We run several car-body plants and repair the robots in them ourselves. We need a floor-mounted six-axis robot arm for spot-welding guns and for handling heavy panels.

1. Volume is about 1,000 arms a year.
2. It carries 220 kg, with the load's centre of gravity up to 650 mm from the point where the wrist's axes cross.
3. That point reaches at least 2,400 mm level from the vertical axis. Stations stand all round, so the arm turns 180° either way.
4. The three main axes reach at least 90°/s, and the three wrist axes at least 130°/s.
5. It returns to a taught point within 0.2 mm.
6. Our tools fit ISO 9409-1-125-6-M10: six M10 on a 125 mm circle, an 80 H7 pilot and a 10 H7 dowel hole. They need 24 V and eight signal lines, available on the arm.
7. Mass is at most 1,100 kg, lifted by crane in one piece. The base with its sockets stays within 1,000 x 600 mm. We set M20 anchors to your pattern.
8. It works three shifts among weld spatter, dust and splashes: IP54 on the body, IP67 at the wrist.
9. The drives stand in a separate 400 V three-phase cabinet. Its cables unplug at the base.
10. It meets ISO 10218-1. If the controls fail, the vertical axis must be stopped mechanically with the rated load, at full reach and speed.
11. Our fitters must be able to change any motor, or any single cable, on the spot, without parting the arm's links.
12. We expect a middle-priced product. A stopped line costs us more than a small saving on the purchase.
13. The maker is a machinery builder with milling, turning, gear cutting, grinding, welding and sheet-metal shops. It has regular suppliers of castings, forgings, extrusions, heat treatment, plastics, rubber, electronics and standard drives.

The designer's answer:

**What the load does to each axis**

220 kg weighs 2,160 N. At 650 mm from the wrist centre it puts 2,160 x 0.65 = 1,404 N m on the bend axis, and the same on the roll axis when the wrist is bent square.

For reach I choose a shoulder 312 mm ahead of the vertical axis and 620 mm up, a lower arm of 1,100 mm, and a wrist centre 1,250 mm along and 250 mm above the elbow. The lower arm leans 80° forward at most, so the level reach is 312 + 1,083 + 1,275 = 2,670 mm.

Stretched level, the load puts 2,160 x 1.925 = 4,160 N m on the elbow. At the shoulder it makes 2,160 x 3.008 = 6,500 N m, and I estimate that the links add about 5,000.

**Holding up the shoulder**

Without help, 11,500 N m through a 221:1 reducer asks 52 N m of the motor. The motor I want for all three main axes gives 37.5, and the reducer is rated at 7,000 N m.

A counterweight is the simple cure. To give 6,100 N m at a lever of 0.6 m it must weigh over 1,000 kg, which alone uses up nearly the whole mass limit. A nitrogen spring weighs about 20 kg. At full forward lean it pushes with about 38 kN at a lever of 162 mm, which makes about 6,100 N m. Its lever changes sides as the arm passes over, so it also helps when the arm leans back.

The worst forward pose is then near 50° of lean, at about 5,900 N m. The worst of all is stretched backward over the top at about 50° back. There the spring gives only 2,600 N m, and about 7,400 remains. That is 33 N m at the motor and well under the reducer's 17,500 N m peak, but slightly over its rating.

**Where the other motors go**

The elbow motor sits on its own axis, behind a 186:1 reducer rated at 4,900 N m. With the links the elbow sees about 5,350 N m at full stretch, or 29 N m at the motor. The shoulder's reducer would cover this, but it weighs 69 kg against 45, and those 24 kg would hang on a shoulder that has no margin to the rear. I drew the smaller unit; its shorter life at full stretch stays open until you say how often your arms work there.

Bend and flange motors out at the wrist would save long shafts. They would also add 20 kg x 9.81 x 1.275 = 250 N m to that same elbow, and take cables through the roll joint into the spatter. So all three wrist motors stand behind the elbow and drive three concentric shafts through the forearm. Spur pairs of 40:70 serve roll and bend, and 46:54 serves the flange. An 81:1 reducer follows on each axis.

The inner shaft is 17 mm thick and 978 mm long. Plain, it would whirl at about 2,100 rpm, and it must run at 3,000. Two small bearings inside the middle shaft, 190 mm in from its ends, raise that to near 5,000. In the wrist, mitre gears turn the drives across. Three 26-tooth spur gears in the side case carry the flange drive past the bend axis.

The roll and bend reducers are rated at 1,450 N m against 1,404 from the load and about 30 from the head, so almost nothing is left over. The flange reducer's 770 N m allows the load to hang 356 mm off the tool axis.

At full speed the motors turn at 3,560 rpm for 120°/s of swivel, 3,870 for 105°/s of shoulder and 3,410 for 110°/s of elbow. Roll and bend need 3,430 for 145°/s, and the flange 3,490 for 220°/s. The motors are good for 4,000.

All six reducers are bought cycloidal units, because their own bearings carry the links and their backlash is under one arcminute. Two motor frames, each with brake and absolute encoder, cover six axes, which keeps the buyer's spares few.

**Turning a full circle, and stopping**

A swivel motor on the axis would block the way for the cables. I stand it beside the axis, with a 17:85 gear pair into a hollow 35.6:1 reducer. An 80 mm sleeve through the middle keeps the grease from the harness.

A fixed stop costs range. The dog under the turret is 44 mm wide and the stop's nose 40 mm, at 252 mm radius, so they would meet 9.6° short of 180°. The nose therefore rides on a slider that moves 46 mm either way before it meets a buffer, about a degree past 180°.

Each buffer is a mild steel cup that folds. At an estimated 190 kN over 44 mm it takes 8.4 kJ, and friction in the slider about 1.1. The crash at full reach brings about 8.5 kJ. A motor that still drives adds 7,800 x 0.044 / 0.252 = 1,360 J, which is too much for the two, so the buffers must grow. A rubber pad of the same size, 30 mm across and 75 long, would have to store about 160 J in each cm³, far more than rubber can.

**Links and how they are made**

At 1,000 a year a pattern pays for itself, and a welded lower arm would need two large rings, curved sheets and stress relief before boring. Base, turret, lower arm, elbow housing, wrist body and bend housing are sand-cast ductile iron, with 3 or 4 mm of stock on most machined faces. The lower arm sweeps outward as it rises, so that the forearm can lie in the swivel's centre plane.

The forearm is cast in A356 and heat-treated, since its weight loads both elbow and shoulder. Its plain tube sees about 24 MPa near the elbow end: 4,200 N m over a section modulus of 175 cm³. At the step before the collar I estimate 33 MPa. The turret's support I estimate at 90 MPa under rated load, against a yield of 310. Both want a fatigue sum, with notches and cast skin, and a strain-gauge test.

Spur gears are hobbed in tempered 42CrMo4 and nitrided, so no quench moves their teeth. The narrow mitres need a hard case, so they are 16MnCr5. Lids are laser-cut sheet on die-cut gaskets.

Eight M20 anchors hold the base. A static overturning moment of about 14,000 N m pulls the outer ones with 14,000 x 0.228 / 0.31 = 10 kN when the arm points sideways, and with about 12 kN when it points diagonally. Emergency stops and the crash's twist of 190 x 0.252 = 48 kN m add to this, and are still to be worked out.

**Cables, assembly and repair**

Thirteen cables rise through the sleeve between two clamps 830 mm apart, so half a turn twists them by 217° a metre. Slit rubber inserts hold them, and each has its own modules in the base's sockets, so one cable comes out sideways with its plugs on. The tool cable ends in a junction box at the elbow, with a 12-pole socket. None passes the wrist. Hoses can be fixed to two threaded lugs on the forearm.

The turret gets its swivel reducer upside down and is then set on the base. The upper arm is built on a bench, where its three wrist motors follow the wrist itself so that the splines find their teeth. It is then bolted to the lower arm. The spring is pinned empty and then filled.

Every motor draws out with its gear or pinion. Its brake goes with it, so the arm must be propped first. Before release it needs steel locks for that, at every joint that the load or the spring can turn. They must hold in whatever pose a motor fails, against up to about 7,400 N m at the shoulder and 5,350 at the elbow. Their shape and their seats in the castings are still to be worked out.

**Check against the brief**

- Volume: the processes suit four arms a working day; the machine hours are to be worked out. Price: not costed; quotes are needed.
- Payload: the torque stays within the reducers' peaks in every pose; the tilting moment on their bearings is to be tested. The life rating is missed at the elbow by about 9 % at full stretch, at the shoulder by about 6 % stretched backward, and at the flange when the load hangs more than 356 mm off the tool axis. Roll and bend have only about 1 % in hand on an estimated head, so theirs isn't shown until the head is weighed. The ratings are for 6,000 h, or 250 days of three shifts, so life is to be worked out from your cycles and tested. Within your 650 mm the load can hang 604 mm off the tool axis, which asks 1,305 N m, so before release the flange needs a larger reducer with a higher ratio, for which its 220°/s leaves room: at 81:1 the motor would give 1,305 / (81 x 54 / 46) = 13.7 of its rated 14.3 N m before losses. The head has to grow round it, and whether the roll and bend axes, with so little in hand, can take the added weight is to be checked; if not, their reducers grow too. The elbow and shoulder need larger reducers too if your arms often hold the full load in those poses.
- Reach 2,670 mm for your 2,400, and swivel ±180°: met.
- Speed: the gearing gives 105°/s on the slowest main axis and 145°/s on the slowest wrist axis. Lifting the full load at arm's length that fast asks up to 7,400 N m x 1.83 rad/s = 14 kW of a 5.9 kW motor, a short overload that is to be tested.
- Repeatability: to be tested.
- Tool flange: met, with six M10 on 125 mm, 80 H7 pilot and 10 H7 dowel hole. The rim has the standard's 160 mm. One of 146 would leave the reducer's case bolts in reach and save about 0.7 kg, but miss the standard by 14 mm. So the flange comes off before the reducer does.
- Tool supply: met, with eight poles for signals and four for 24 V.
- Mass 956 kg of 1,100: met as drawn, to be summed again with the larger reducers. The base has four M16 lifting threads; the pose that keeps the slings clear of the arm is to be tested. Base 894 x 524 mm of 1,000 x 600: met.
- Sealing: to be tested. Weld spatter: the bare cable loops and the spring's rubber bellows need covers.
- 400 V and unplugging at the base: met, by 400 V motors and three sockets.
- Swivel stop: to be tested by crushing the larger buffers. After a crash the buffer is renewed and the castings are inspected.
- ISO 10218-1: to be tested. The shoulder and elbow pads catch the arm only at teaching speed; above that these axes rely on the controller's safety-rated limits.
- Repair on the spot: missed for the motors until the locks are there. The layout lets each one out, but not safely. Whether a new cable draws through beside the other twelve is to be tested.

The first castings of the base and bend housing also want an X-ray, for small voids in a rear foot and in the head.

The model doesn't have the changes named above yet: it still has the smaller reducers at flange, elbow and shoulder and the smaller buffers, and it lacks the spatter covers and the steel locks.

design.py (build123d, millimetres) builds the pieces and their assembly, and ends with product, the parts list, where each made piece names the folder of its shop programs. Its other words: bodies: what moves as one, the first standing still; joins: how the copies of a body hold; joints: a tree, each at 0 in the pose drawn; stops: copies that meet at the end of a range; loops: pins that close a linkage; couples: gears, screws, belts and cables; cables: drawn only; order: each copy with the way it comes from, and how far; show: about six seconds of the product at work; stands: false if it is held, hung or bolted down; mounted: what a wall, door or bench holds; slings: cloth or cord fast to two bodies; yearly: how many are made in a year; spec: the ratings, loads, sizes and flows of such a product; drives: what moves each axis; tools: tool points with their payload. Part 1 of 5:

FILE: design.py
"""Six-axis floor-mounted arm for 220 kg: cycloidal reducers, a gas balancer, and three wrist motors behind the elbow.

Each link is drawn in its own frame: x forward, y to the robot's left, z up, with all arms square.
"""
import math
from functools import cache
from typing import NamedTuple

from build123d import *


# ---------------------------------------------------------------- axes and pose
SHOULDER_X, SHOULDER_Z = 312, 620
ARM_L = 1100  # shoulder to elbow
FOREARM_Z, FOREARM_L = 250, 1250  # elbow to the forearm's line, and along it to the wrist centre
FLANGE_X = 240  # wrist centre to the tool face
HEADING, LEAN, ELBOW = -90, -41, -10.5
LEAN_RANGE, ELBOW_RANGE = (-65, 80), (-80, 190)
SWIVEL_MAX, ROLL_MAX, BEND_MAX, TWIST_MAX = 180, 360, 128, 360

STOCK = 4  # machining stock on castings
DRAFT = 1.2  # degrees
SLIP = 0.04  # play of a pilot or a hub on its seat, on the diameter
PILOT_PLAY = 0.05  # of a reducer or a large spigot in its seat, H7/h7, on the diameter
TIGHT = 0.012  # interference of a bearing's ring, on the diameter
ALLOY_TIGHT = 0.05  # of an outer ring in aluminium, which grows away from it when warm
PUSH = 0.005  # mean play of a keyed hub, H6/js5: it is pushed on cold by hand, and its end screw clamps it
LEAD = 0.5  # lead-in chamfer
BREAK = 0.3  # cut edges that a hand meets are broken so far, and drawn square
DOWEL_PLAY, DOWEL_FLOAT = 0.02, 1  # a clocking dowel in its slot: across it, and each way along it
RAMP, RAMP_L = 1.1, 3  # the 20 degree lead-in where an O-ring or a lip passes: its height and length

# ---------------------------------------------------------------- drawing aids
WAYS = {"+X": (1, 0, 0), "-X": (-1, 0, 0), "+Y": (0, 1, 0), "-Y": (0, -1, 0), "+Z": (0, 0, 1), "-Z": (0, 0, -1)}


def facing(way, x=0, y=0, z=0):
    """A frame at the point, with its z along the way."""
    return Plane((x, y, z), x_dir=WAYS["+Y" if way[1] == "X" else "+X"], z_dir=WAYS[way]).location


def polar(r, angle):
    return r * math.cos(math.radians(angle)), r * math.sin(math.radians(angle))


def evenly(count, first=0):
    return [first + 360 * k / count for k in range(count)]


def in_threes(count, step, first=0):
    """Three groups of angles, as the bolts of a carrier stand between its three crankshafts."""
    return [middle + step * (k - (count - 1) / 2) for middle in evenly(3, first) for k in range(count)]


def circle_of(at, d, angles, z=0):
    return [at * Pos(*polar(d / 2, angle), z) for angle in angles]


def spots(at, points, z=0):
    return [at * Pos(u, v, z) for u, v in points]


def box(u0, u1, v0, v1, r=0):
    return [(u0, v0, r), (u1, v0, r), (u1, v1, r), (u0, v1, r)]


def both_sides(half):
    """An outline from its half, mirrored about its first axis."""
    return half + [(u, -v, *r) for u, v, *r in half[::-1]]


def corners(points):
    """The points that an outline passes at each corner (u, v, size): one if sharp, two for a chamfer (size < 0), three for a radius."""
    passed = []
    for before, (u, v, *size), after in zip(points[-1:] + points, points, points[1:] + points[:1]):
        here, size = Vector(u, v), size[0] if size else 0
        back, on = ((Vector(*p[:2]) - here).normalized() for p in (before, after))
        half = math.radians(back.get_angle(on)) / 2
        if size > 0:
            passed.append((here + back * (size / math.tan(half)), here + (back + on).normalized() * (size / math.sin(half) - size), here + on * (size / math.tan(half))))
        else:
            passed.append((here - back * size, here - on * size) if size else (here,))
    return passed


def outline(points):
    """A sketch from the corners of its outline."""
    passed = corners(points)
    with BuildSketch() as flat:
        with BuildLine():
            for corner, following in zip(passed, passed[1:] + passed[:1]):
                if len(corner) > 1:
                    ThreePointArc(*corner) if len(corner) == 3 else Line(*corner)
                if (following[0] - corner[-1]).length > 1e-6:
                    Line(corner[-1], following[0])
        make_face()
    return flat.sketch


def slab(axis, shape, start, end, edge=0, draft=0):
    """An outline in (y, z), (x, z) or (x, y), extruded along X, Y or Z. With draft it narrows toward its end, and only that end's edge is rounded."""
    plane = {"X": Plane.YZ.offset(start), "Y": Plane.XZ.offset(-start), "Z": Plane.XY.offset(start)}[axis]
    way = Vector(WAYS["+" + axis]) * math.copysign(1, end - start)
    face = (plane * (outline(shape) if isinstance(shape, list) else shape)).face()
    with BuildPart() as part:
        extrude(face if face.normal_at().dot(way) > 0 else -face, abs(end - start), taper=draft)
        if edge:
            ends = part.edges().group_by(Axis((0, 0, 0), way))
            fillet(ends[-1] if draft else ends[0] + ends[-1], edge)
    return part.part


def turned(profile, at=Location()):
    """A profile in (radius, height), revolved about the frame's z."""
    with BuildPart() as part:
        revolve(Plane.XZ * outline(profile), Axis.Z)
    return at * part.part


def ring(bore, d, start, end, at=Location(), edge=0):
    return turned([(bore / 2, start, edge if bore else 0), (d / 2, start, edge), (d / 2, end, edge), (bore / 2, end, edge if bore else 0)], at)


def about_y(angle):
    """Turns +x toward +z."""
    return Rot(0, -angle, 0)


def inside(a, b):
    with BuildPart() as common:
        add(a)
        add(b, mode=Mode.INTERSECT)
    return common.part


def outside(a, b):
    with BuildPart() as rest:
        add(a)
        cut(b)
    return rest.part


def cut(*tools):
    add([solid for tool in tools for solid in tool.solids()], mode=Mode.SUBTRACT)


# ---------------------------------------------------------------- machined features, each in a frame whose z looks at the tool
PITCH = {3: 0.5, 4: 0.7, 5: 0.8, 6: 1, 8: 1.25, 10: 1.5, 12: 1.75, 16: 2}
CLEAR = {3: 3.4, 4: 4.5, 5: 5.5, 6: 6.6, 8: 9, 10: 11, 12: 13.5, 16: 17.5, 20: 22}
COUNTERBORE = {5: 10, 6: 11, 8: 15, 10: 18, 12: 20, 16: 26, 20: 40}
POINT = 0.3  # height of a drill's point, in diameters


class Holes(NamedTuple):
    """Holes of diameter d, to depth: "drill", "tap", "ream", "bore", or "flat" (a counterbore, which also clears what stands above)."""
    name: str
    places: list
    d: float
    depth: float
    kind: str = "drill"
    above: float = 1
    pitch: float = 0
    way: float = 0  # how far a tap's drill goes, if further than the tap needs
    run_out: float = 3  # pitches of drilled hole under a thread

    def drilled(self):
        """Diameter and depth of the drill that goes first."""
        if self.kind == "tap":
            return {8: 6.8, 12: 10.2}.get(self.d, self.d - self.pitch), max(self.depth + self.run_out * self.pitch, self.way)
        return {"ream": (self.d - 0.2 if self.d < 13 else round(self.d) - 0.5, self.depth + 2), "bore": (self.d - 0.5, self.depth + 1)}.get(self.kind, (self.d, self.depth))

    def solids(self):
        d, depth = self.drilled()
        wide = [(self.d / 2, self.above), (self.d / 2, -self.depth), (d / 2, -self.depth)] if d < self.d else [(d / 2, self.above)]
        hole = turned([(0, self.above), *wide, (d / 2, -depth), (0, -depth - POINT * d * (self.kind not in ("flat", "bore")))])
        return [place * hole.solid() for place in self.places]


def tapped(name, places, d, depth, pitch=0):
    return Holes(name, places, d, depth, "tap", pitch=pitch or PITCH[d])


def tapped_through(name, places, d, wall):
    return tapped(name, places, d, wall + 2 * PITCH[d])


def tapped_blind(name, places, d, depth):
    """Threads that must not break into the grease behind their wall."""
    return tapped(name, places, d, depth)._replace(run_out=1.6)


def port(name, places, wall):
    """Spot-faced M10 x 1 ports for grease plugs, through a wall."""
    return [Holes(name + " faces", places, 18, 0, "flat", 6), Holes(name, places, 10, 12, "tap", pitch=1, way=wall)]


def outlet(at, way):
    """A port for a flush plug, where old grease comes out behind a reducer"""
    return Holes("grease outlet", [at], OUTLET_PLUG[0], 14.5, "tap", pitch=OUTLET_PLUG[1], way=way)


def zero_hole(at):
    """Each axis has two, one in either link. They lie in one plane with the axis at its zero, where a gauge's two pins enter both"""
    return Holes("zero hole", [at], 6, 7, "ream", 3)


def eyebolt_threads(places):
    """M16 threads for swivel hoist rings, to lift a casting by"""
    return tapped_blind("eyebolts", places, 16, 28)


def bolt_holes(name, places, d, grip, sunk=0):
    """Clearance holes from the faces that the heads bear on, with counterbores or spot faces of that height."""
    seats = [Holes(name + " seats", places, COUNTERBORE[d], 0, "flat", sunk)] if sunk else []
    return [*seats, Holes(name, places, CLEAR[d], grip + 1)]


class Seat(NamedTuple):
    """A round seat d across, depth under the frame, about a spigot if it has one; depth 0 makes a face. A fit has a lead-in, and a ramp if an O-ring seals in it."""
    name: str
    at: Location
    d: float
    depth: float = 0
    spigot: float = 0
    fit: bool = False
    above: float = STOCK + 1
    sealed: bool = False

    def mouth(self):
        height, length = (RAMP, RAMP_L) if self.sealed else (LEAD, LEAD)
        return [(self.d / 2, -length), (self.d / 2 + height, 0)]

    def solids(self):
        r, core = self.d / 2, self.spigot / 2
        mouth = [*self.mouth(), (r, 0)] if self.fit and not core else []
        nose = [(core, 0), (core - LEAD, 0), (core, -LEAD)] if self.fit and core else []
        return turned([(core, -self.depth), (r, -self.depth), *mouth, (r, self.above), (core, self.above), *nose], self.at).solids()


class Bore(Seat):
    """A cored way, bored true."""


class Groove(NamedTuple):
    """A groove in a bore, from the frame upward: for a circlip, or the faces between a fork's ears."""
    name: str
    at: Location
    d: float
    width: float
    bore: float = 32

    def solids(self):
        return ring(0, self.d, 0, self.width, self.at).solids()


class ShaftGroove(Groove):
    """A groove for a snap ring, down to d, in a trunnion as wide as the bore."""

    def solids(self):
        return ring(self.d, self.bore + 1, 0, self.width, self.at).solids()


class Pocket(NamedTuple):
    """An outline milled to depth under the frame."""
    name: str
    at: Location
    shape: list
    depth: float = 0
    above: float = STOCK + 1

    def solids(self):
        return (self.at * slab("Z", self.shape, -self.depth, self.above)).solids()


class Facing(Pocket):
    """A raised face with that outline, milled flat at the frame."""
    OVERRUN = 0.6

    def solids(self):
        face = Face(outline(self.shape).face().outer_wire().offset_2d(self.OVERRUN))
        return (self.at * slab("Z", face, 0, self.above)).solids()


def dowel_slot(name, at, d, depth):
    """For a dowel that clocks a piece about a pilot or a first dowel. It points at that, along the frame's x, so the distance between the two may stray"""
    r = (d + DOWEL_PLAY) / 2
    return Pocket(name, at, box(-r - DOWEL_FLOAT, r + DOWEL_FLOAT, -r, r, r), depth, 1)


def machine(features):
    for feature in features:
        cut(feature)


def flipped(places):
    return [at * Rot(180, 0, 0) for at in places]


def lifted(places, height):
    return [at * Pos(0, 0, height) for at in places]


# ---------------------------------------------------------------- gearing
SWIVEL_MODULE, SWIVEL_TEETH = 3, (17, 85)
WRIST_MODULE, WRIST_TEETH = 2, {"roll": (40, 70), "bend": (40, 70), "twist": (46, 54)}  # pinion, wheel
CHEEK_MODULE, CHEEK_TEETH = 2, 26
MITRE_MODULE = 2.5
SPLINE_MODULE, SPLINE_TEETH = 1, {"roll": 46, "bend": 32, "twist": 14}
SPLINE_L, SPLINE_HUB_L, SPLINE_NECK = 17, 30, 11.5  # the neck lets the hob run out
SHAFT_ENTRY, SPLINE_ENTRY = 28, {"roll": 14, "bend": 17, "twist": 20}  # at the wrist: plain mouths centre the shafts, then the reducer's pilot enters, then one spline after the other
SPLINE_PLAY, SPLINE_UNDERCUT = 0.02, 4  # a blind spline's broach and its chips run out into the undercut
PRESSURE_ANGLE = 20
# The spur gears are hobbed to grade 7 in tempered steel and nitrided at 520 C, with no quench to move them.
BACKLASH = {2: 0.07, 3: 0.09}  # by module, off each gear's teeth: 0.14 and 0.18 a mesh, where ISO/TR 10064-2 asks 0.12 and 0.15
MITRE_BACKLASH = 0.04  # the mitres are case-hardened, and their shims set the mesh
WRIST_CENTRES = {axis: WRIST_MODULE * sum(teeth) / 2 for axis, teeth in WRIST_TEETH.items()}
CROSS_X = 2 * CHEEK_MODULE * CHEEK_TEETH  # wrist centre to the second cross shaft


class Mitre(NamedTuple):
    """One of a pair of equal straight bevel gears. Its apex is the origin, and its front and back lie under it."""
    teeth: int
    front: float
    back: float
    bore: float
    hub_d: float

    def cone(self):
        return MITRE_MODULE * self.teeth / math.sqrt(2)

    def on_back_cone(self, height):
        """Radius and z of the point that lies so far above the pitch cone."""
        return (self.cone() + height) / math.sqrt(2), (height - self.cone()) / math.sqrt(2)

    def rim(self):
        """The blank's outline from its front face, over the tips, to its hub."""
        (tip, tip_z), (heel, heel_z) = self.on_back_cone(MITRE_MODULE), self.on_back_cone(-1.55 * MITRE_MODULE)
        return [(tip * self.front / -tip_z, -self.front), (tip, tip_z), (heel, heel_z), (self.hub_d / 2, heel_z)]

    def flank(self):
        """Half a tooth gap on the back cone, in (width, height): the middle of its root, its foot, and three points of the flank."""
        tip = gap_points(MITRE_MODULE, self.teeth * math.sqrt(2), MITRE_BACKLASH)[-1]
        pitch_line = math.pi * MITRE_MODULE / 4 + MITRE_BACKLASH / 2
        return [(0, -1.25 * MITRE_MODULE), (0.55 * MITRE_MODULE, -0.88 * MITRE_MODULE), (0.64 * MITRE_MODULE, -0.48 * MITRE_MODULE), (pitch_line, 0), (tip[1] + 0.06 * MITRE_MODULE, 1.2 * MITRE_MODULE)]

    def point(self, width, height, share):
        """A point of the gap on +x, at that share of the way from the apex to the back cone."""
        r, z = self.on_back_cone(height)
        return Vector(r, width, z) * share

    def gaps(self):
        root, foot, *flank = self.flank()
        sections = []
        for share in (0.58, 1.05):
            with BuildLine() as section:
                left, right = ([self.point(side * width, height, share) for width, height in (foot, *flank)] for side in (-1, 1))
                ThreePointArc(left[0], self.point(*root, share), right[0])
                for side in (left, right):
                    Line(*side[:2])
                    ThreePointArc(*side[1:])
                Line(left[-1], right[-1])
            sections.append(section.wire())
        gap = Solid.make_loft(sections, ruled=True)
        return [Rot(0, 0, angle) * gap for angle in evenly(self.teeth)]


BEND_GEAR, TWIST_GEAR = Mitre(25, 26, 46, 20, 34), Mitre(17, 15, 31, 14, 25)
SHIM_T = 2  # of the pack of shims behind a mitre gear, which sets its mesh
MITRE_SEAT = TWIST_GEAR.back + SHIM_T  # from a twist mitre's apex to the bearing or shoulder behind it
GEAR_SEAT_R = (TWIST_GEAR.bore - PUSH) / 2
KEYS = {14: (5, 3, 2.3), 20: (6, 3.5, 2.8), 24: (8, 4, 3.3), 35: (10, 5, 3.3)}  # DIN 6885, by shaft: width, depth in the shaft, depth in the hub
KEY_L, BEND_KEY_L = 14, 16  # on the twist's shafts, and on the bend's input


def half_gap(module, teeth, backlash, radius):
    """Degrees from the middle of a tooth gap to its involute."""
    r, angle = module * teeth / 2, math.radians(PRESSURE_ANGLE)
    pressure = math.acos(min(r * math.cos(angle) / radius, 1))
    return math.degrees((math.pi * module / 2 + backlash) / (2 * r) - math.tan(angle) + angle + math.tan(pressure) - pressure)


def gap_points(module, teeth, backlash):
    """One side of a tooth gap that lies on +x: the middle of its root, its foot, and three points of the involute, the last just outside the tips."""
    r = module * teeth / 2
    root, tip = r - 1.25 * module, r + 1.2 * module
    start = max(r * math.cos(math.radians(PRESSURE_ANGLE)), root + 0.45 * module)
    return (root, 0), *(polar(radius, half_gap(module, teeth, backlash, radius)) for radius in (root + 0.3 * module, start, (start + tip) / 2 - 0.1 * module, tip))


def tooth_gaps(module, teeth, start, end, backlash=None):
    """What the hob takes from a spur gear or a spline; one gap lies on +x."""
    root, foot, *flank = gap_points(module, teeth, backlash or BACKLASH[module])
    foot, below = (foot[0], foot[1] - 0.025 * module), lambda point: (point[0], -point[1])
    with BuildSketch() as gap:
        with BuildLine():
            heel = (root[0] + 0.06 * module, 0.7 * foot[1])
            Spline(below(flank[0]), below(foot), below(heel), root, heel, foot, flank[0])
            ThreePointArc(*flank)
            ThreePointArc(*map(below, flank))
            Line(flank[-1], below(flank[-1]))
        make_face()
    tool = slab("Z", gap.sketch, start - 0.01, end + 0.01).solid()
    return [Rot(0, 0, angle) * tool for angle in evenly(teeth)]


def tip_r(module, teeth):
    return module * (teeth / 2 + 1)


def spline_hole(teeth):
    """Corners of the broached hole for a spline, with a tooth on +x."""
    first, last, facets = spline_bore(teeth) / 2 + 0.05, SPLINE_MODULE * (teeth / 2 + 1.2), round(22 / math.sqrt(teeth))
    side = [(r, half_gap(SPLINE_MODULE, teeth, -1.5 * SPLINE_PLAY, r)) for r in (first + (last - first) * k / facets for k in range(facets + 1))]
    return [polar(r, angle + way * lean) for angle in evenly(teeth) for way, points in ((-1, side[::-1]), (1, side)) for r, lean in points]


def spline_bore(teeth):
    """The hole that the broach starts from."""
    return SPLINE_MODULE * (teeth - 1.6)


def spline_span(axis, mouth):
    """Where the teeth of a hub in the wrist begin, and where they run out into the undercut."""
    return mouth + SHAFT_ENTRY - SPLINE_ENTRY[axis], spline_stop(mouth) - SPLINE_UNDERCUT


def spline_stop(mouth):
    """The undercut's far wall, which keeps the shaft from sliding forward."""
    return mouth + SHAFT_ENTRY + 0.5


def spline_mouth(axis, mouth):
    """Corners of that hub's bore, from its plain mouth to the far wall of its undercut."""
    wide, bore, (start, end) = SPLINE_MODULE * (SPLINE_TEETH[axis] / 2 + 1.3), spline_bore(SPLINE_TEETH[axis]) / 2, spline_span(axis, mouth)
    return [(wide, mouth, -1), (wide, start), (bore, start, -1), *undercut(bore, wide + 0.3, end, spline_stop(mouth))]


def undercut(r, floor, start, end):
    """Corners of a groove in a turned profile."""
    return [(r, start), (floor, start), (floor, end), (r, end)]


def front_spline(axis, mouth):
    return slab("Z", spline_hole(SPLINE_TEETH[axis]), *spline_span(axis, mouth))


def keyway(d, start, end):
    """A hub's keyway on +x."""
    width, _, depth = KEYS[d]
    return slab("Z", box(0, d / 2 + depth, -width / 2, width / 2), start, end)


def key_in(d, start, end):
    """A round-ended key in a shaft along z, on +x."""
    width, depth, above = KEYS[d]
    return slab("X", box(-width / 2, width / 2, start, end, width / 2), d / 2 - depth, d / 2 + above - 0.3)


def meshed(turn, teeth, toward, mate_teeth):
    """How far the mate is turned, if it lies in the direction toward from a gear that is turned so far."""
    return toward + 180 - (0.5 - (toward - turn) * teeth / 360 % 1) * 360 / mate_teeth


# ---------------------------------------------------------------- cycloidal reducers, bought: z = 0 is the carrier's face, depths run toward -z
class Reducer(NamedTuple):
    ratio: float
    flange_d: float
    pilot_d: float
    carrier_d: float
    depths: tuple  # of the case's nose, the two faces of its flange, its tail, and the carrier's end
    case_bolts: tuple  # size, circle, angles
    carrier_bolts: tuple
    core: list  # the carrier's bore, from its face: (diameter, depth)
    tail_d: float  # of the carrier behind the case
    face_ring: float  # bore of the O-ring in the carrier's face
    dowel: tuple  # size, length, and its angle on the bolts' circle; it is pressed half-way into the carrier
    through: float = 0  # depth of the bolts' heads, if they pass through the carrier
    hub_d: float = 0  # of the carrier ahead of the case, if it is stepped down there

    def case_holes(self, at, face):
        return circle_of(at, *self.case_bolts[1:], -self.depths[face])

    def carrier_holes(self, at, z=0):
        return circle_of(at, *self.carrier_bolts[1:], z)

    def through_bolts(self, at):
        return flipped(self.carrier_holes(at, -self.through))

    def dowel_at(self, at):
        return at * Pos(*polar(self.carrier_bolts[1] / 2, self.dowel[2]))

    def dowel_slot(self, at):
        """In the link that lies on the carrier's face."""
        return dowel_slot("dowel slot", self.dowel_at(at) * Rot(0, 0, self.dowel[2]) * Rot(180, 0, 0), self.dowel[0], self.dowel[1] / 2 + 1)

    def flange_t(self):
        return self.depths[2] - self.depths[1]


SWIVEL_MOTOR_ANGLE = 115
SWIVEL_SEAL = 340, 370, 15  # under the swivel reducer, between its case and its carrier: the grease stands on it
SWIVEL_REDUCER = Reducer(35.6, 436, 380, 345, (14, 42, 62, 125, 141), (12, 410, evenly(16, 11.25)), (16, 310, in_threes(5, 18, SWIVEL_MOTOR_ANGLE + 60)), [(160, 8), (120.4, 60), (132, 72), (120.4, 100), (90.1, 141)], SWIVEL_SEAL[0], 280, (10, 20, SWIVEL_MOTOR_ANGLE + 240), 115)
SHOULDER_REDUCER = Reducer(221, 395, 353, 300, (12, 55, 90, 130, 138), (12, 374, evenly(24, 7.5)), (16, 250, in_threes(5, 13, 73)), [(120, 10), (36.4, 80), (60.4, 138)], 298, 215, (10, 20, 253))
ELBOW_REDUCER = Reducer(186, 325, 284, 244, (12, 64, 92, 124, 132), (12, 304, evenly(20, 9)), (16, 204, in_threes(4, 19, 90)), [(100, 10), (36.4, 74), (60.4, 132)], 242, 170, (10, 20, 270))
WRIST_REDUCER = Reducer(81, 208, 178, 156, (5, 27, 43, 62, 66), (8, 194, evenly(16, 11.25)), (10, 108, evenly(12, 15)), [(80, 7), (68, 20), (56, 40), (66, 50), (56, 66)], 86, 124, (6, 16, 0), 45, 136)
TWIST_REDUCER = Reducer(81, 176, 146, 124, (5, 22, 38, 54, 62), (8, 161, evenly(12, 15)), (10, 104, evenly(6, 15)), [(50, 6), (32, 36), (42, 46), (32, 62)], 86, 60, (6, 16, 45))
TWIST_FLATS, TWIST_SEAM = 170, (-48, -46.5)  # across the four flats of its flange; the seam of its seal's ring
DRAIN, DRAIN_L = facing("+Y", y=SWIVEL_REDUCER.pilot_d / 2 - 1, z=-116), 45  # at the bottom of the swivel's grease, which goes in through the deck
CARRIER_THREAD = 2.1  # diameters deep
CORD, SQUEEZE = 3, 0.2  # O-rings; gaskets are squeezed by the same share
GASKET_T = 1


def face_groove(at, bore):
    """For an O-ring in a face."""
    return Seat("O-ring groove", at, bore + 2 * CORD + 1.4, (1 - SQUEEZE) * CORD, bore - 1, above=1)


def in_face(*places):
    """Where the O-rings of such grooves lie."""
    return lifted(places, (SQUEEZE - 0.5) * CORD)


def on_gasket(face):
    return face * Pos(0, 0, (1 - SQUEEZE) * GASKET_T)


def o_ring_depth(unit, face):
    """The O-ring's groove lies on the pilot beside the flange's seating face."""
    return unit.depths[face] + (6 if face == 2 else -6)


def make_reducer_case(unit, faces=(2,)):
    nose, front, back, tail, length = unit.depths
    inner, pilot, flange = unit.carrier_d / 2 + 0.1, unit.pilot_d / 2 - PILOT_PLAY / 2, unit.flange_d / 2
    end, seal_seat = (length, [(SWIVEL_SEAL[1] / 2, -length, -1), (SWIVEL_SEAL[1] / 2, -tail)]) if unit is SWIVEL_REDUCER else (tail, [])
    with BuildPart() as case:
        add(turned([(inner, -nose), (pilot - RAMP, -nose), (pilot, -nose - RAMP_L), (pilot, -front), (flange, -front, -1), (flange, -back, -1), (pilot, -back), (pilot, RAMP_L - end), (pilot - RAMP, -end), *seal_seat,
                    (inner, -tail), (inner, -tail + 8), (inner - 2, -tail + 8), (inner - 2, -nose - 22), (inner, -nose - 22)]))
        cut(*(ring(unit.pilot_d - 1.6 * CORD, unit.pilot_d + 1, -0.7 * CORD, 0.7 * CORD, Pos(0, 0, -o_ring_depth(unit, face))) for face in faces))
        cut(Holes("bolts", unit.case_holes(Location(), 1), CLEAR[unit.case_bolts[0]], unit.flange_t(), "flat", 0))
        if unit is SWIVEL_REDUCER:
            machine(port("drain", [DRAIN], 20))
        if unit is TWIST_REDUCER:
            cut(*(Rot(0, 0, angle) * slab("Z", box(TWIST_FLATS / 2, flange + 1, -flange, flange), -back, -front) for angle in evenly(4)))
            cut(ring(unit.pilot_d - 2, unit.pilot_d + 1, *TWIST_SEAM))
    return case.part


def carrier_threads(unit):
    size = unit.carrier_bolts[0]
    return tapped("bolts", unit.carrier_holes(Location()), size, CARRIER_THREAD * size)


def make_reducer_carrier(unit):
    nose, _, _, tail, length = unit.depths
    r, end = unit.carrier_d / 2 - PILOT_PLAY / 2, unit.tail_d / 2
    bore = [point for (d, depth), (_, start) in zip(unit.core, [(0, 0), *unit.core]) for point in ((d / 2, -start), (d / 2, -depth))]
    hub = [(r, -nose - 2), (unit.hub_d / 2, -nose - 2), (unit.hub_d / 2, 0, -1)] if unit.hub_d else [(r, 0, -1)]
    with BuildPart() as carrier:
        add(turned([*bore, (end - RAMP, -length), (end, RAMP_L - length), (end, -tail), (r, -tail), (r, -tail + 7.9), (r - 2, -tail + 7.9), (r - 2, -nose - 21.9), (r, -nose - 21.9), *hub]))
        if unit is SWIVEL_REDUCER:
            cut(Seat("sleeve seat", Pos(0, 0, -unit.core[-2][1]), unit.core[-1][0], 2 * RAMP_L, fit=True, sealed=True))
        cut(face_groove(Location(), unit.face_ring), Holes("dowel", [unit.dowel_at(Location())], unit.dowel[0], unit.dowel[1] / 2, "flat"))
        if unit.through:
            machine(bolt_holes("bolts", unit.through_bolts(Location()), unit.carrier_bolts[0], unit.through, length - unit.through))
        else:
            cut(carrier_threads(unit))
    return carrier.part


def input_profile(unit, first, top):
    """The outside of an input gear where it runs in the carrier, from the depth top to the end of its bore, without that many of the bore's first steps."""
    steps = unit.core[first:]
    starts = [top] + [depth + (0.1 if d < following else -0.1) for (d, depth), (following, _) in zip(steps, steps[1:])]
    return [point for (d, _), start, end in zip(steps, starts, [*starts[1:], steps[-1][1]]) for point in ((d / 2 - 0.05, -start), (d / 2 - 0.05, -end))]


GEAR_SEAT_Z, GEAR_SPIGOT_D, GEAR_BOLTS = 19, 110, (135, evenly(8, 22.5))  # the centre gear on the swivel's input
MOTOR_BACK = 28  # from the end of a shoulder or elbow reducer to its motor's face
DRAW_BOLT_GRIP = 55


def swivel_input_threads():
    return tapped("gear bolts", circle_of(Location(), *GEAR_BOLTS, GEAR_SEAT_Z), 8, 16)


def make_swivel_input():
    with BuildPart() as hub:
        run = input_profile(SWIVEL_REDUCER._replace(core=SWIVEL_REDUCER.core[:-1]), 1, 6)
        add(turned([(48, GEAR_SEAT_Z + 8), (GEAR_SPIGOT_D / 2 - SLIP / 2, GEAR_SEAT_Z + 8, -LEAD), (GEAR_SPIGOT_D / 2 - SLIP / 2, GEAR_SEAT_Z), (78, GEAR_SEAT_Z), (78, -6), *run[:-1], (run[-1][0], -98), (48, -98)]))
        cut(swivel_input_threads())
    return hub.part


def draw_bolt_z(unit):
    """Where the head of the bolt bears that draws an input gear against its motor's shoulder."""
    return MAIN_MOTOR.shaft_l - unit.depths[4] - MOTOR_BACK + DRAW_BOLT_GRIP


def make_main_input(unit):
    face = -unit.depths[4] - MOTOR_BACK  # of the motor
    start, end, head = face + MAIN_MOTOR.shoulder, face + MAIN_MOTOR.shaft_l + 0.5, draw_bolt_z(unit)
    with BuildPart() as gear:
        run = input_profile(unit, 1, 14)
        add(turned([(7.5, head), (7.5, -14), *run[:-2], (30, run[-2][1], -1.5), (30, start + 1.5 * RAMP_L), (30 - 1.5 * RAMP, start), (MAIN_MOTOR.shaft_d / 2, start, -LEAD), (MAIN_MOTOR.shaft_d / 2, end), (4.5, end), (4.5, head)]))
        cut(keyway(MAIN_MOTOR.shaft_d, start, end))
    return gear.part


def make_roll_input():
    mouth = -WRIST_REDUCER.depths[4]
    with BuildPart() as gear:
        add(turned([(spline_bore(SPLINE_TEETH["roll"]) / 2, -24), *input_profile(WRIST_REDUCER, 2, 24), *spline_mouth("roll", mouth)]))
        cut(front_spline("roll", mouth))
    return gear.part


def stub_thread(at, d):
    return tapped("end screw", [at], *{14: (6, 12), 20: (8, 16)}[d])


def make_bend_input():
    """Carries the bend gear on a keyed stub, ahead of the carrier's face."""
    hub, end, r = -BEND_FACE_Y - BEND_GEAR.back, -BEND_FACE_Y - BEND_GEAR.front - 0.5, (BEND_GEAR.bore - PUSH) / 2
    with BuildPart() as gear:
        add(turned([(0, end), (r, end, -LEAD), (r, hub - SHIM_T), (14, hub - SHIM_T), (14, -24), *input_profile(WRIST_REDUCER, 2, 24), (0, -WRIST_REDUCER.depths[4])]))
        cut(stub_thread(Pos(0, 0, end), BEND_GEAR.bore), key_in(BEND_GEAR.bore, hub + 2, hub + 2 + BEND_KEY_L))
    return gear.part


def make_twist_input():
    """Carries a mitre gear on a keyed stub, behind the reducer."""
    seat, end = CROSS_X + MITRE_SEAT - TWIST_FACE_X, CROSS_X + TWIST_GEAR.front + 0.5 - TWIST_FACE_X
    with BuildPart() as gear:
        add(turned([(0, -12), *input_profile(TWIST_REDUCER, 1, 12), (10, -TWIST_REDUCER.depths[4]), (10, seat), (GEAR_SEAT_R, seat), (GEAR_SEAT_R, end, -LEAD), (0, end)]))
        cut(stub_thread(facing("-Z", z=end), TWIST_GEAR.bore), key_in(TWIST_GEAR.bore, end + 1, end + 1 + KEY_L))
    return gear.part


# ---------------------------------------------------------------- AC servo motors with brake and encoder, bought: z = 0 is the flange's face, the shaft points to +z
class Motor(NamedTuple):
    square: float
    flange_t: float
    pilot_d: float
    bolts: tuple  # size, circle
    shaft_d: float
    shaft_l: float
    end_thread: int
    ends: tuple  # depths at which stator, brake and encoder end
    rotor_d: float
    lead: float  # the way that the power cable leaves: 90 toward the flange, -90 away from it
    key: tuple  # where it begins and ends
    shoulder: float = 5

    def holes(self, at, z=0):
        return circle_of(at, self.bolts[1], evenly(4, 45), z)

    def sockets(self):
        """Frames of the power socket, on +x, and the encoder socket, on the rear end."""
        return facing("+X", self.square / 2 + 8, 0, -(self.ends[0] + self.ends[1]) / 2) * Rot(0, 0, self.lead), facing("-Z", 0, 0, -self.ends[2])

    def o_ring(self):
        return self.pilot_d + 5.7 if self.square > 150 else self.pilot_d + 4


MAIN_MOTOR = Motor(180, 18, 114.3, (12, 200), 35, 79, 8, (165, 228, 262), 96, 90, (11, 56))
WRIST_MOTOR = Motor(130, 12, 110, (8, 145), 24, 55, 10, (112, 152, 180), 66, -90, (11, 47))
PLUG_D, PLUG_L = (32, 22), (52, 40)  # power, encoder


def motor_section(motor, less=0):
    half, notch = motor.square / 2 - 1 - less, 0.31 * motor.square
    quarter = [(half, notch, -0.05 * motor.square), (notch, notch, 0.06 * motor.square), (notch, half, -0.05 * motor.square)]
    return [(*tuple(Vector(u, v).rotate(Axis.Z, angle))[:2], size) for angle in evenly(4) for u, v, size in quarter]


@cache
def make_motor_housing(motor):
    journal, half = motor.shaft_d + 5.1, motor.square / 2
    with BuildPart() as housing:
        add(slab("Z", box(-half, half, -half, half, -0.05 * motor.square), -motor.flange_t, 0))
        add(slab("Z", motor_section(motor), -motor.ends[0], -motor.flange_t))
        add(turned([(0, 0), (motor.pilot_d / 2 - SLIP / 2, 0), (motor.pilot_d / 2 - SLIP / 2, 4, -LEAD), (0, 4)]))
        cut(ring(0, journal, -motor.ends[0], 5), ring(0, 0.86 * motor.square, 12 - motor.ends[0], -motor.flange_t - 4))
        cut(face_groove(Location(), motor.o_ring()))
        cut(Holes("bolts", motor.holes(Location()), CLEAR[motor.bolts[0]], motor.flange_t, "flat", 0))
    return housing.part


@cache
def make_motor_stator(motor):
    """The laminated stack with its end windings."""
    top, foot, bore, outer = -motor.flange_t - 6, 14 - motor.ends[0], motor.rotor_d / 2 + 0.8, 0.43 * motor.square
    return turned([(bore + 3, top, 4), (outer - 5, top, 4), (outer - 5, top - 14), (outer, top - 14), (outer, foot + 14), (outer - 5, foot + 14), (outer - 5, foot, 4), (bore + 3, foot, 4),
                   (bore + 3, foot + 14), (bore, foot + 14), (bore, top - 14), (bore + 3, top - 14)])


def rotor_thread(motor):
    return tapped("end screw", [Pos(0, 0, motor.shaft_l)], motor.end_thread, 2.4 * motor.end_thread)


@cache
def make_motor_rotor(motor):
    shaft, journal, core = motor.shaft_d / 2 - SLIP / 4, motor.shaft_d / 2 + 2.5, motor.rotor_d / 2
    top, foot, brake = -motor.flange_t - 4.1, 12.1 - motor.ends[0], -motor.ends[0] - 8
    with BuildPart() as rotor:
        add(turned([(0, motor.shaft_l), (shaft, motor.shaft_l, -1), (shaft, motor.shoulder), (journal, motor.shoulder), (journal, top), (journal + 4, top), (journal + 4, top - 16), (core, top - 16), (core, foot + 16), (journal + 4, foot + 16),
                    (journal + 4, foot), (journal, foot), (journal, brake), (core + 6, brake), (core + 6, brake - 6), (6, brake - 6), (6, -motor.ends[1] - 8), (0.16 * motor.square, -motor.ends[1] - 8), (0.16 * motor.square, -motor.ends[1] - 10), (0, -motor.ends[1] - 10)]))
        add(key_in(motor.shaft_d, *motor.key))
        cut(rotor_thread(motor))
    return rotor.part


@cache
def make_motor_brake(motor):
    power = motor.sockets()[0]
    with BuildPart() as brake:
        add(slab("Z", motor_section(motor), -motor.ends[1], -motor.ends[0]))
        add(ring(0, PLUG_D[0] + 6, -12, 0, power))
        cut(turned([(0, -motor.ends[0]), (motor.shaft_d / 2 + 4, -motor.ends[0]), (motor.shaft_d / 2 + 4, -motor.ends[0] - 7.7), (motor.rotor_d / 2 + 8, -motor.ends[0] - 7.7), (motor.rotor_d / 2 + 8, -motor.ends[0] - 14.3),
                    (8, -motor.ends[0] - 14.3), (8, -motor.ends[1]), (0, -motor.ends[1])]))
        cut(socket_hole(power, PLUG_D[0]))
    return brake.part


@cache
def make_motor_encoder(motor):
    with BuildPart() as encoder:
        add(turned([(0.2 * motor.square, -motor.ends[1]), (0.25 * motor.square, -motor.ends[1]), (0.25 * motor.square, -motor.ends[2], 5), (0, -motor.ends[2]), (0, -motor.ends[1] - 11), (0.2 * motor.square, -motor.ends[1] - 11)]))
        cut(socket_hole(motor.sockets()[1], PLUG_D[1]))
    return encoder.part


def plug_nose(d, play=0):
    """The keyed end of a round plug."""
    with BuildSketch() as flat:
        Circle(d / 2 - 4 + play)
        with Locations((0, d / 2 - 4)):
            Rectangle(3 + 2 * play, 3 + 2 * play)
    return flat.sketch


def socket_hole(at, d):
    return at * slab("Z", plug_nose(d, 0.02), -10.5, 1)


@cache
def make_plug(kind):
    """An angled plug, whose cable leaves toward +x."""
    d, length = PLUG_D[kind], PLUG_L[kind]
    with BuildPart() as plug:
        add(slab("Z", plug_nose(d), -10, 0))
        add(turned([(0, 0), (d / 2 + 1, 0, -1), (d / 2 + 1, 0.3 * d, -1), (d / 2 - 2, 0.3 * d), (d / 2 - 2, 1.2 * d, 4), (0, 1.2 * d)]))
        add(turned([(0, 0), (0.36 * d, 0), (0.36 * d, length - 10), (0.3 * d, length), (0, length)], plug_mouth(kind) * Pos(0, 0, -length)))
    return plug.part


def plug_mouth(kind):
    return facing("+X", PLUG_L[kind], 0, 0.76 * PLUG_D[kind])


# ---------------------------------------------------------------- standard parts
CAP_HEADS = {3: (5.5, 2.5), 4: (7, 3), 5: (8.5, 4), 6: (10, 5), 8: (13, 6), 10: (16, 8), 12: (18, 10), 16: (24, 14)}  # ISO 4762: head, key
WASHERS = {6: (6.4, 17, 3), 8: (8.4, 23, 4), 10: (10.5, 28, 4)}  # DIN 6340, hardened
BEARINGS = {"6002": (15, 32, 9), "6703": (17, 23, 4), "6905": (25, 42, 9), "6808": (40, 52, 7), "6909": (45, 68, 12), "6910": (50, 72, 12), "6912": (60, 85, 13), "6913": (65, 90, 13)}
ROLLER_BEARING, ROLLER_RACE = (50, 80, 16), 57.5  # NU 1010
MOTOR_SEAL, CHEEK_SEAL, EYE_SEAL, SHANK_SEAL, STUB_SEAL = (60, 80, 8), (60, 80, 8), (40, 52, 7), (50, 68, 8), (22, 30, 7)
SHIMS = {"Twist shim": (14, 20, SHIM_T), "Bend shim": (20, 28, SHIM_T), "Idler shim": (15, 21, 1)}  # DIN 988
WAVE_WASHER, WAVE_ROOM = (33, 41, 0.8), 1.8  # bore, outside, thickness of its two turns; its height as fitted
NEEDLE, THRUST_WASHER = (40, 52, 36), (40, 62, 1.5)
NEEDLE_SEAT = NEEDLE[1] - 0.03
SHOULDER_PAD, ELBOW_PAD, PAD_T, PAD_PLATE = (70, 26), (46, 38), 20, 3  # stop pads, bonded to a steel plate
CLAMP_L, CLAMP_H, CLAMP_BORE, CLAMP_SCREWS = 71, 58, 42, [(-26, 0), (26, 0)]  # DIN 3015-1, group 5
ANCHOR_L, ANCHOR_H, ANCHOR_BORE, ANCHOR_SCREWS, ANCHOR_GRIP = 86, 66, 54, [(-33, 0), (33, 0)], 60  # group 6, for the whole harness
ENTRY_D, ENTRY_T, ENTRY_HOLE, ENTRY_SCREWS = 100, 14, 70, (86, evenly(4, 45))  # split cable entry
SOCKET_CUTOUT, SOCKET_FLANGE, SOCKET_SCREWS = box(-56, 56, -17.5, 17.5, 2), box(-70, 70, -21.5, 21.5, 4), [(u, v) for u in (-65, 65) for v in (-16, 16)]  # rectangular connector, size 24B
MODULE_PITCH, MODULE_L, EARTH_PINS = 14.7, 30, [(-50, 0), (50, 0)]  # a socket's frame takes six modules, and has an earth contact at each end
MODULES = {  # contacts, by diameter
    "2 x 70 A": {6: [(0, -7), (0, 7)]}, "70 A + 4 x 16 A": {6: [(0, -7)], 2.5: [(u, v) for u in (-3, 3) for v in (3, 10)]},
    "3 x 40 A + 4 x 10 A": {4: [(0, v) for v in (-10, 0, 10)], 1.6: [(u, v) for u in (-4, 4) for v in (-5, 5)]},
    "12 x 10 A": {1.6: [(u, 4.5 * (k - 2.5)) for u in (-3, 3) for k in range(6)]}, "blank": {}}
SOCKET_MODULES = {"Power": ["2 x 70 A", "70 A + 4 x 16 A"] * 3, "Signal": ["12 x 10 A"] * 6, "Wrist": ["12 x 10 A", "blank", "blank", *["3 x 40 A + 4 x 10 A"] * 3]}  # no two cables share a module
STANDOFF_L = 10
CABLE_D = {"main": 13, "wrist": 11, "signal": 7, "battery": 4, "link": 2, "earth": 5}
LUG_T, LUG_L = 1, 22  # ring terminal
GLAND_THREAD, GLAND_L, TOOL_SOCKET_L = (16, 1.5), 22, 15
HOLE_PLUG, OUTLET_PLUG = (14, 1.5, 8), (10, 1, 8)  # DIN 906: thread, pitch, length
BREATHER = 10, 1, 7  # thread, pitch, length
STRIP_FOOT, STRIP_SCREWS = 6, [(-42, 0), (42, 0)]
BORE_CLIP, SHAFT_CLIP = (32, 1.2, 33.7, 1.3), (50, 2, 47, 2.15)  # DIN 472 and 471: size, thickness, groove, its width
BORE_CLIP_RING, SHAFT_CLIP_RING = (BORE_CLIP[2], -3.2, BORE_CLIP[1], -5.4), (SHAFT_CLIP[2], 5.1, SHAFT_CLIP[1], 6.9)
STEADY_RING, TRUNNION_RING = (24, 1.2, 25, 1.3, -1.75), (50, 1.2, 48.8, 1.3, 2.3)  # flat snap rings without lugs: as the circlips, and their section


@cache
def make_screw(size, length):
    head, key = CAP_HEADS[size]
    with BuildPart() as screw:
        add(turned([(0, -length), (size / 2, -length, -0.6), (size / 2, 0), (head / 2, 0), (head / 2, size, -0.1 * size), (0, size)]))
        with BuildSketch(Plane.XY.offset(size)):
            RegularPolygon(key / 2, 6, major_radius=False)
        extrude(amount=-0.55 * size, mode=Mode.SUBTRACT)
    return screw.part


@cache
def make_grease_plug():
    """DIN 908 M10 x 1."""
    with BuildPart() as plug:
        add(turned([(0, -8), (5, -8, -0.7), (5, 0), (7, 0), (7, 3, -0.5), (0, 3)]))
        with BuildSketch(Plane.XY.offset(3)):
            RegularPolygon(2.5, 6, major_radius=False)
        extrude(amount=-5, mode=Mode.SUBTRACT)
    return plug.part


@cache
def make_hole_plug(size):
    d, _, length = size
    with BuildPart() as plug:
        add(turned([(0, -length), (d / 2, -length, -1), (d / 2, 0, -LEAD), (0, 0)]))
        with BuildSketch():
            RegularPolygon(d / 4, 6, major_radius=False)
        extrude(amount=-5, mode=Mode.SUBTRACT)
    return plug.part


@cache
def make_breather():
    d, _, length = BREATHER
    with BuildPart() as breather:
        with BuildSketch():
            RegularPolygon(6.5, 6, major_radius=False, rotation=30)
        extrude(amount=4)
        add(turned([(0, -length), (d / 2, -length, -0.7), (d / 2, 4), (5.5, 4), (4.5, 17, 1.5), (0, 17)]))
        cut(ring(0, 6, -length, 15), *(ring(0, 2.5, 2, 7, Rot(0, 0, angle) * facing("+X", z=10)) for angle in evenly(6)))
    return breather.part


@cache
def make_washer(size):
    return ring(*WASHERS[size][:2], 0, WASHERS[size][2])


@cache
def make_shim(bore, d, thickness):
    return ring(bore + 0.1, d, 0, thickness)


def make_drain_nipple():
    with BuildPart() as nipple:
        with BuildSketch():
            RegularPolygon(6.5, 6, major_radius=False)
        extrude(amount=DRAIN_L)
        add(turned([(0, -8), (5, -8, -0.7), (5, 0), (0, 0)]))
        cut(ring(0, 6, -8, DRAIN_L), ring(0, 10, DRAIN_L - 10, DRAIN_L))
    return nipple.part


@cache
def make_grease_nipple():
    """DIN 71412 A, M6."""
    with BuildPart() as nipple:
        with BuildSketch():
            RegularPolygon(3.5, 6, major_radius=False)
        extrude(amount=3)
        add(turned([(0, -5.5), (3, -5.5, -0.6), (3, 3), (2.45, 4.4), (2.45, 5.8), (3.25, 6.8), (3.25, 7.9), (1.6, 10.5), (0, 10.5)]))
    return nipple.part


@cache
def make_bearing_ring(number, outer):
    """The inner ring carries the balls' cage, which runs in the outer ring's groove."""
    bore, d, width = BEARINGS[number]
    a, b, wall = bore / 2, d / 2, (d - bore) / 2
    if outer:
        lip, groove = b - 0.3 * wall, b - 0.18 * wall
        return turned([(b, 0, -0.3), (b, width, -0.3), (lip, width), (lip, 0.75 * width), (groove, 0.62 * width), (groove, 0.38 * width), (lip, 0.25 * width), (lip, 0)])
    lip, cage = a + 0.3 * wall, b - 0.18 * wall - 0.03
    return turned([(a, 0, -0.3), (lip, 0), (lip, 0.26 * width), (b - 0.3 * wall - 0.03, 0.26 * width), (cage, 0.385 * width), (cage, 0.615 * width), (b - 0.3 * wall - 0.03, 0.74 * width), (lip, 0.74 * width), (lip, width), (a, width, -0.3)])


def make_roller_ring(outer):
    """The outer ring carries the rollers, and slides over the plain inner ring."""
    bore, d, width = ROLLER_BEARING
    if outer:
        lip, rollers = d / 2 - 6, ROLLER_RACE / 2 + 0.03
        return turned([(d / 2, 0, -0.6), (d / 2, width, -0.6), (lip, width), (lip, width - 4), (rollers, width - 4), (rollers, 4), (lip, 4), (lip, 0)])
    return ring(bore, ROLLER_RACE, 0, width, edge=-0.6)


@cache
def make_lip_seal(bore, d, width):
    """DIN 3760 A, with its open side toward +z. Its rubber case is 0.1 over its seat."""
    r, room = bore / 2, (d + 0.1 - bore) / 2
    case = [(0.93, 0), (1, 0.1), (1, 0.9), (0.93, 1), (0.76, 1), (0.72, 0.95), (0.72, 0.28)]
    lip = [(0.3, 0.28), (0.25, 0.42), (0.36, 0.56), (0.36, 0.88), (0.23, 0.95), (0, 0.72), (0.205, 0.28), (0.22, 0)]
    return turned([(r + a * room, b * width) for a, b in case] + [(r + a * width, b * width) for a, b in lip])


@cache
def make_o_ring(bore):
    with BuildPart() as o_ring:
        Torus((bore + CORD) / 2, CORD / 2)
    return o_ring.part


@cache
def make_circlip(groove, section, thickness, lug):
    """Its section and its two lugs stand out of the groove: outward on a shaft, and inward, with negative sizes, in a bore."""
    gap, middle = 0.06 * groove, (groove + lug) / 2
    with BuildPart() as clip:
        add(ring(*sorted((groove, groove + 2 * section)), 0, thickness))
        cut(slab("Z", box(-gap - 1, gap + 1, -groove, 0), 0, thickness))
        add([ring(2.5, abs(lug) - 0.2, 0, thickness, Pos(*polar(middle, side * math.degrees(math.asin((gap + abs(lug) / 2) / middle)) - 90))) for side in (-1, 1)])
    return clip.part


@cache
def make_snap_ring(size):
    _, thickness, groove, _, section = size
    with BuildPart() as snap_ring:
        add(ring(*sorted((groove, groove + 2 * section)), 0, thickness))
        cut(slab("Z", box(-2.5, 2.5, -groove, 0), 0, thickness))
    return snap_ring.part


def make_wave_washer():
    """Drawn 0.3 higher than its room, into the floor that it presses on."""
    bore, d, thickness = WAVE_WASHER
    wave = [(k * (bore + d) / 8, WAVE_ROOM - thickness if k % 2 else -0.3) for k in range(-3, 4)]
    with BuildPart() as washer:
        add(ring(bore, d, -1, WAVE_ROOM + 1))
        add(slab("Y", wave + [(x, z + thickness) for x, z in wave[::-1]], -d, d), mode=Mode.INTERSECT)
    return washer.part


@cache
def make_key(d, length):
    with BuildPart() as key:
        add(key_in(d, 0, length))
    return key.part


@cache
def make_dowel(d, length):
    return turned([(0, 0), (d / 2, 0, -0.1 * d), (d / 2, length, -0.1 * d), (0, length)])


def pad_screws(size):
    return [(0, side * (size[0] / 2 - 11)) for side in (-1, 1)]


@cache
def make_stop_pad(size):
    with BuildPart() as pad:
        add(slab("Z", box(-size[1] / 2, size[1] / 2, -size[0] / 2, size[0] / 2, 3), 0, PAD_T))
        machine(bolt_holes("screws", spots(Pos(0, 0, PAD_PLATE), pad_screws(size)), 5, PAD_PLATE, PAD_T))
    return pad.part

def block_clamp(length, height, bore, holes, grip):
    with BuildPart() as clamp:
        add(slab("Z", box(-length / 2, length / 2, -15, 15, 3), 0, height))
        cut(ring(0, bore, -20, 20, facing("+Y", z=height / 2)))
        machine(bolt_holes("screws", spots(Pos(0, 0, grip), holes), 6, grip, height - grip))
    return clamp.part


def make_cable_clamp():
    return block_clamp(CLAMP_L, CLAMP_H, CLAMP_BORE, CLAMP_SCREWS, CLAMP_H)


@cache
def make_harness_anchor():
    return block_clamp(ANCHOR_L, ANCHOR_H, ANCHOR_BORE, ANCHOR_SCREWS, ANCHOR_GRIP)


@cache
def make_cable_entry():
    """Two halves that close round a rubber insert."""
    with BuildPart() as entry:
        add(turned([(CLAMP_BORE / 2, -6, 1), (ENTRY_HOLE / 2 - 1.5, -6, -1), (ENTRY_HOLE / 2 - 1.5, 0), (ENTRY_D / 2, 0), (ENTRY_D / 2, ENTRY_T, 1.5), (CLAMP_BORE / 2, ENTRY_T, 1)]))
        cut(Holes("screws", circle_of(Location(), *ENTRY_SCREWS, ENTRY_T), CLEAR[5], ENTRY_T, "flat"))
    return entry.part


def make_earth_lug():
    """Its barrel points to +x."""
    with BuildPart() as lug:
        add(ring(0, 12, 0, LUG_T))
        add(slab("Z", box(0, LUG_L, -3, 3), 0, LUG_T))
        add(ring(0, 7, 12, LUG_L, facing("+X", z=3.6)))
        cut(ring(0, WASHERS[6][0], -1, 2))
    return lug.part


def module_u(slot):
    return MODULE_PITCH * (slot - 2.5)


def make_socket(use):
    with BuildPart() as socket:
        add(slab("Z", SOCKET_FLANGE, 0, 4))
        add(slab("Z", box(-59, 59, -20, 20, 5), 4, 28))
        add(slab("Z", box(-55, 55, -17, 17, 2), -22, 0))
        cut(slab("Z", box(-54, 54, -16, 16, 3), 14, 28), Holes("screws", spots(Pos(0, 0, 4), SOCKET_SCREWS), CLEAR[4], 4))
        cut(Holes("earth contacts", spots(Pos(0, 0, 14), EARTH_PINS), 4, 8, "flat"))
        for slot, module in enumerate(SOCKET_MODULES[use]):
            face = Pos(module_u(slot), 0, 22)
            add(face * slab("Z", box(-7, 7, -MODULE_L / 2, MODULE_L / 2, 1), -8, 0))
            machine(Holes("contacts", spots(face, points), d, 14, "flat") for d, points in MODULES[module].items())
    return socket.part


def make_gland():
    """Its thread points to -z."""
    with BuildPart() as gland:
        with BuildSketch():
            RegularPolygon(10, 6, major_radius=False)
        extrude(amount=16)
        add(turned([(0, -8), (GLAND_THREAD[0] / 2, -8, -0.8), (GLAND_THREAD[0] / 2, 0), (9, 0), (9, GLAND_L, 4), (0, GLAND_L)]))
        cut(ring(0, CABLE_D["signal"] + 0.4, -8, GLAND_L))
    return gland.part


def make_tool_socket():
    """M12, A-coded; its thread points to -z."""
    with BuildPart() as socket:
        add(turned([(0, -TOOL_SOCKET_L), (GLAND_THREAD[0] / 2, -TOOL_SOCKET_L, -0.8), (GLAND_THREAD[0] / 2, 0), (10, 0), (10, 4, -0.4), (6, 4), (6, -5), (4.2, -5), (4.2, 3.5), (0, 3.5)]))
        cut(slab("Z", box(-0.45, 0.45, 3.7, 5), -5, 4), Holes("contacts", [*circle_of(Location(), 5.8, evenly(9, 110), 3.5), *circle_of(Location(), 2.4, evenly(3, 90), 3.5)], 0.8, 8, "flat"))
    return socket.part


def make_terminal_strip():
    with BuildPart() as strip:
        add(slab("Z", box(-48, 48, -11, 11, 2), 0, STRIP_FOOT))
        add(slab("Z", box(-36, 36, -11, 11), STRIP_FOOT, 20))
        cut(Holes("screws", spots(Pos(0, 0, STRIP_FOOT), STRIP_SCREWS), CLEAR[4], STRIP_FOOT), Holes("clamps", spots(Pos(0, 0, 20), [(6 * k - 33, v) for k in range(12) for v in (-6, 6)]), 4, 5, "flat", 0))
    return strip.part


@cache
def make_standoff():
    with BuildPart() as standoff:
        with BuildSketch():
            RegularPolygon(2.75, 6, major_radius=False)
        extrude(amount=STANDOFF_L)
        add(turned([(0, -3), (1.5, -3, -0.3), (1.5, 0), (0, 0)]))
        cut(ring(0, 3, STANDOFF_L - 8, STANDOFF_L))
    return standoff.part


# ---------------------------------------------------------------- where the drives sit
SWIVEL_SEAT_Z, SWIVEL_FACE_Z = 206, 268  # the case's flange on the base, the carrier's face under the turret
SWIVEL_MOTOR_Z, SWIVEL_MOTOR_XY = 424, polar(SWIVEL_MODULE * sum(SWIVEL_TEETH) / 2, SWIVEL_MOTOR_ANGLE)
SHOULDER_FACE_Y, SHOULDER_SEAT_Y, SHOULDER_MOTOR_Y = -80, 10, 86
ELBOW_FACE_Y, ELBOW_SEAT_Y, ELBOW_MOTOR_Y = -218, -126, -58
WRIST_MOTOR_X, CASE_BACK_X, CASE_FRONT_X, FOREARM_X = 66, 88, 190, 212
WRIST_MOTOR_ANGLES = {"roll": 128, "bend": 52, "twist": -52}  # about the forearm's line, from +y toward +z
ROLL_FACE_X, BEND_FACE_Y = 1042, -42
ROLL_SEAT_X, BEND_SEAT_Y = ROLL_FACE_X - WRIST_REDUCER.depths[2], BEND_FACE_Y - WRIST_REDUCER.depths[1]
TWIST_SEAT_X, TWIST_FACE_X = 174, 212
MOTOR_WALL, MOTOR_PILOT, MOTOR_SEAL_Z = 24, 6, 15  # the wall under a main motor, and the depths of its pilot and its shaft seal
CARRIER_PILOT = 8


def motor_mount(at):
    """Pilot, seal seat and threads for a main motor, on a face that looks along the frame's z."""
    return [Seat("motor pilot", at, MAIN_MOTOR.pilot_d, MOTOR_PILOT, fit=True, above=1), Seat("shaft seal seat", at * Pos(0, 0, -MOTOR_PILOT), MOTOR_SEAL[1], MOTOR_SEAL_Z - MOTOR_PILOT, fit=True, above=1),
            tapped_blind("motor bolts", MAIN_MOTOR.holes(at), MAIN_MOTOR.bolts[0], 15)]


def case_mount(unit, at, face_d, pilot, thread, sunk=STOCK):
    """Face, pilot bore and threads for a reducer's case. Where its flange is sunk in the casting, the room round it is machined too."""
    return [Seat("reducer face", at, face_d, above=sunk + 1), Seat("reducer pilot", at, unit.pilot_d, pilot, fit=True, above=1, sealed=True), tapped("reducer bolts", circle_of(at, *unit.case_bolts[1:]), unit.case_bolts[0], thread)]


# ---------------------------------------------------------------- base
FOOT_H, WEB_H, WEB = 28, 17, box(200, 340, -102, 102, 10)  # the plate is thinner between the front feet
FOOT_PLAN = both_sides([(262, 105, 15), (320, 125, 12), (320, 260, 14), (135, 260, 5), (135, 245, 5), (-135, 245, 5), (-135, 260, 5), (-320, 260, 14), (-320, 80)])
FLOOR_HOLES = [(a * x, b * y) for x, y in ((288, 160), (176, 228)) for a in (-1, 1) for b in (-1, 1)]  # for M20 anchors
FLOOR_DOWELS = [(288, 228), (-288, -228)]
FOOT_EYEBOLTS = [(a * 235, b * 228) for a in (-1, 1) for b in (-1, 1)]  # M16, for four slings that lift the whole robot
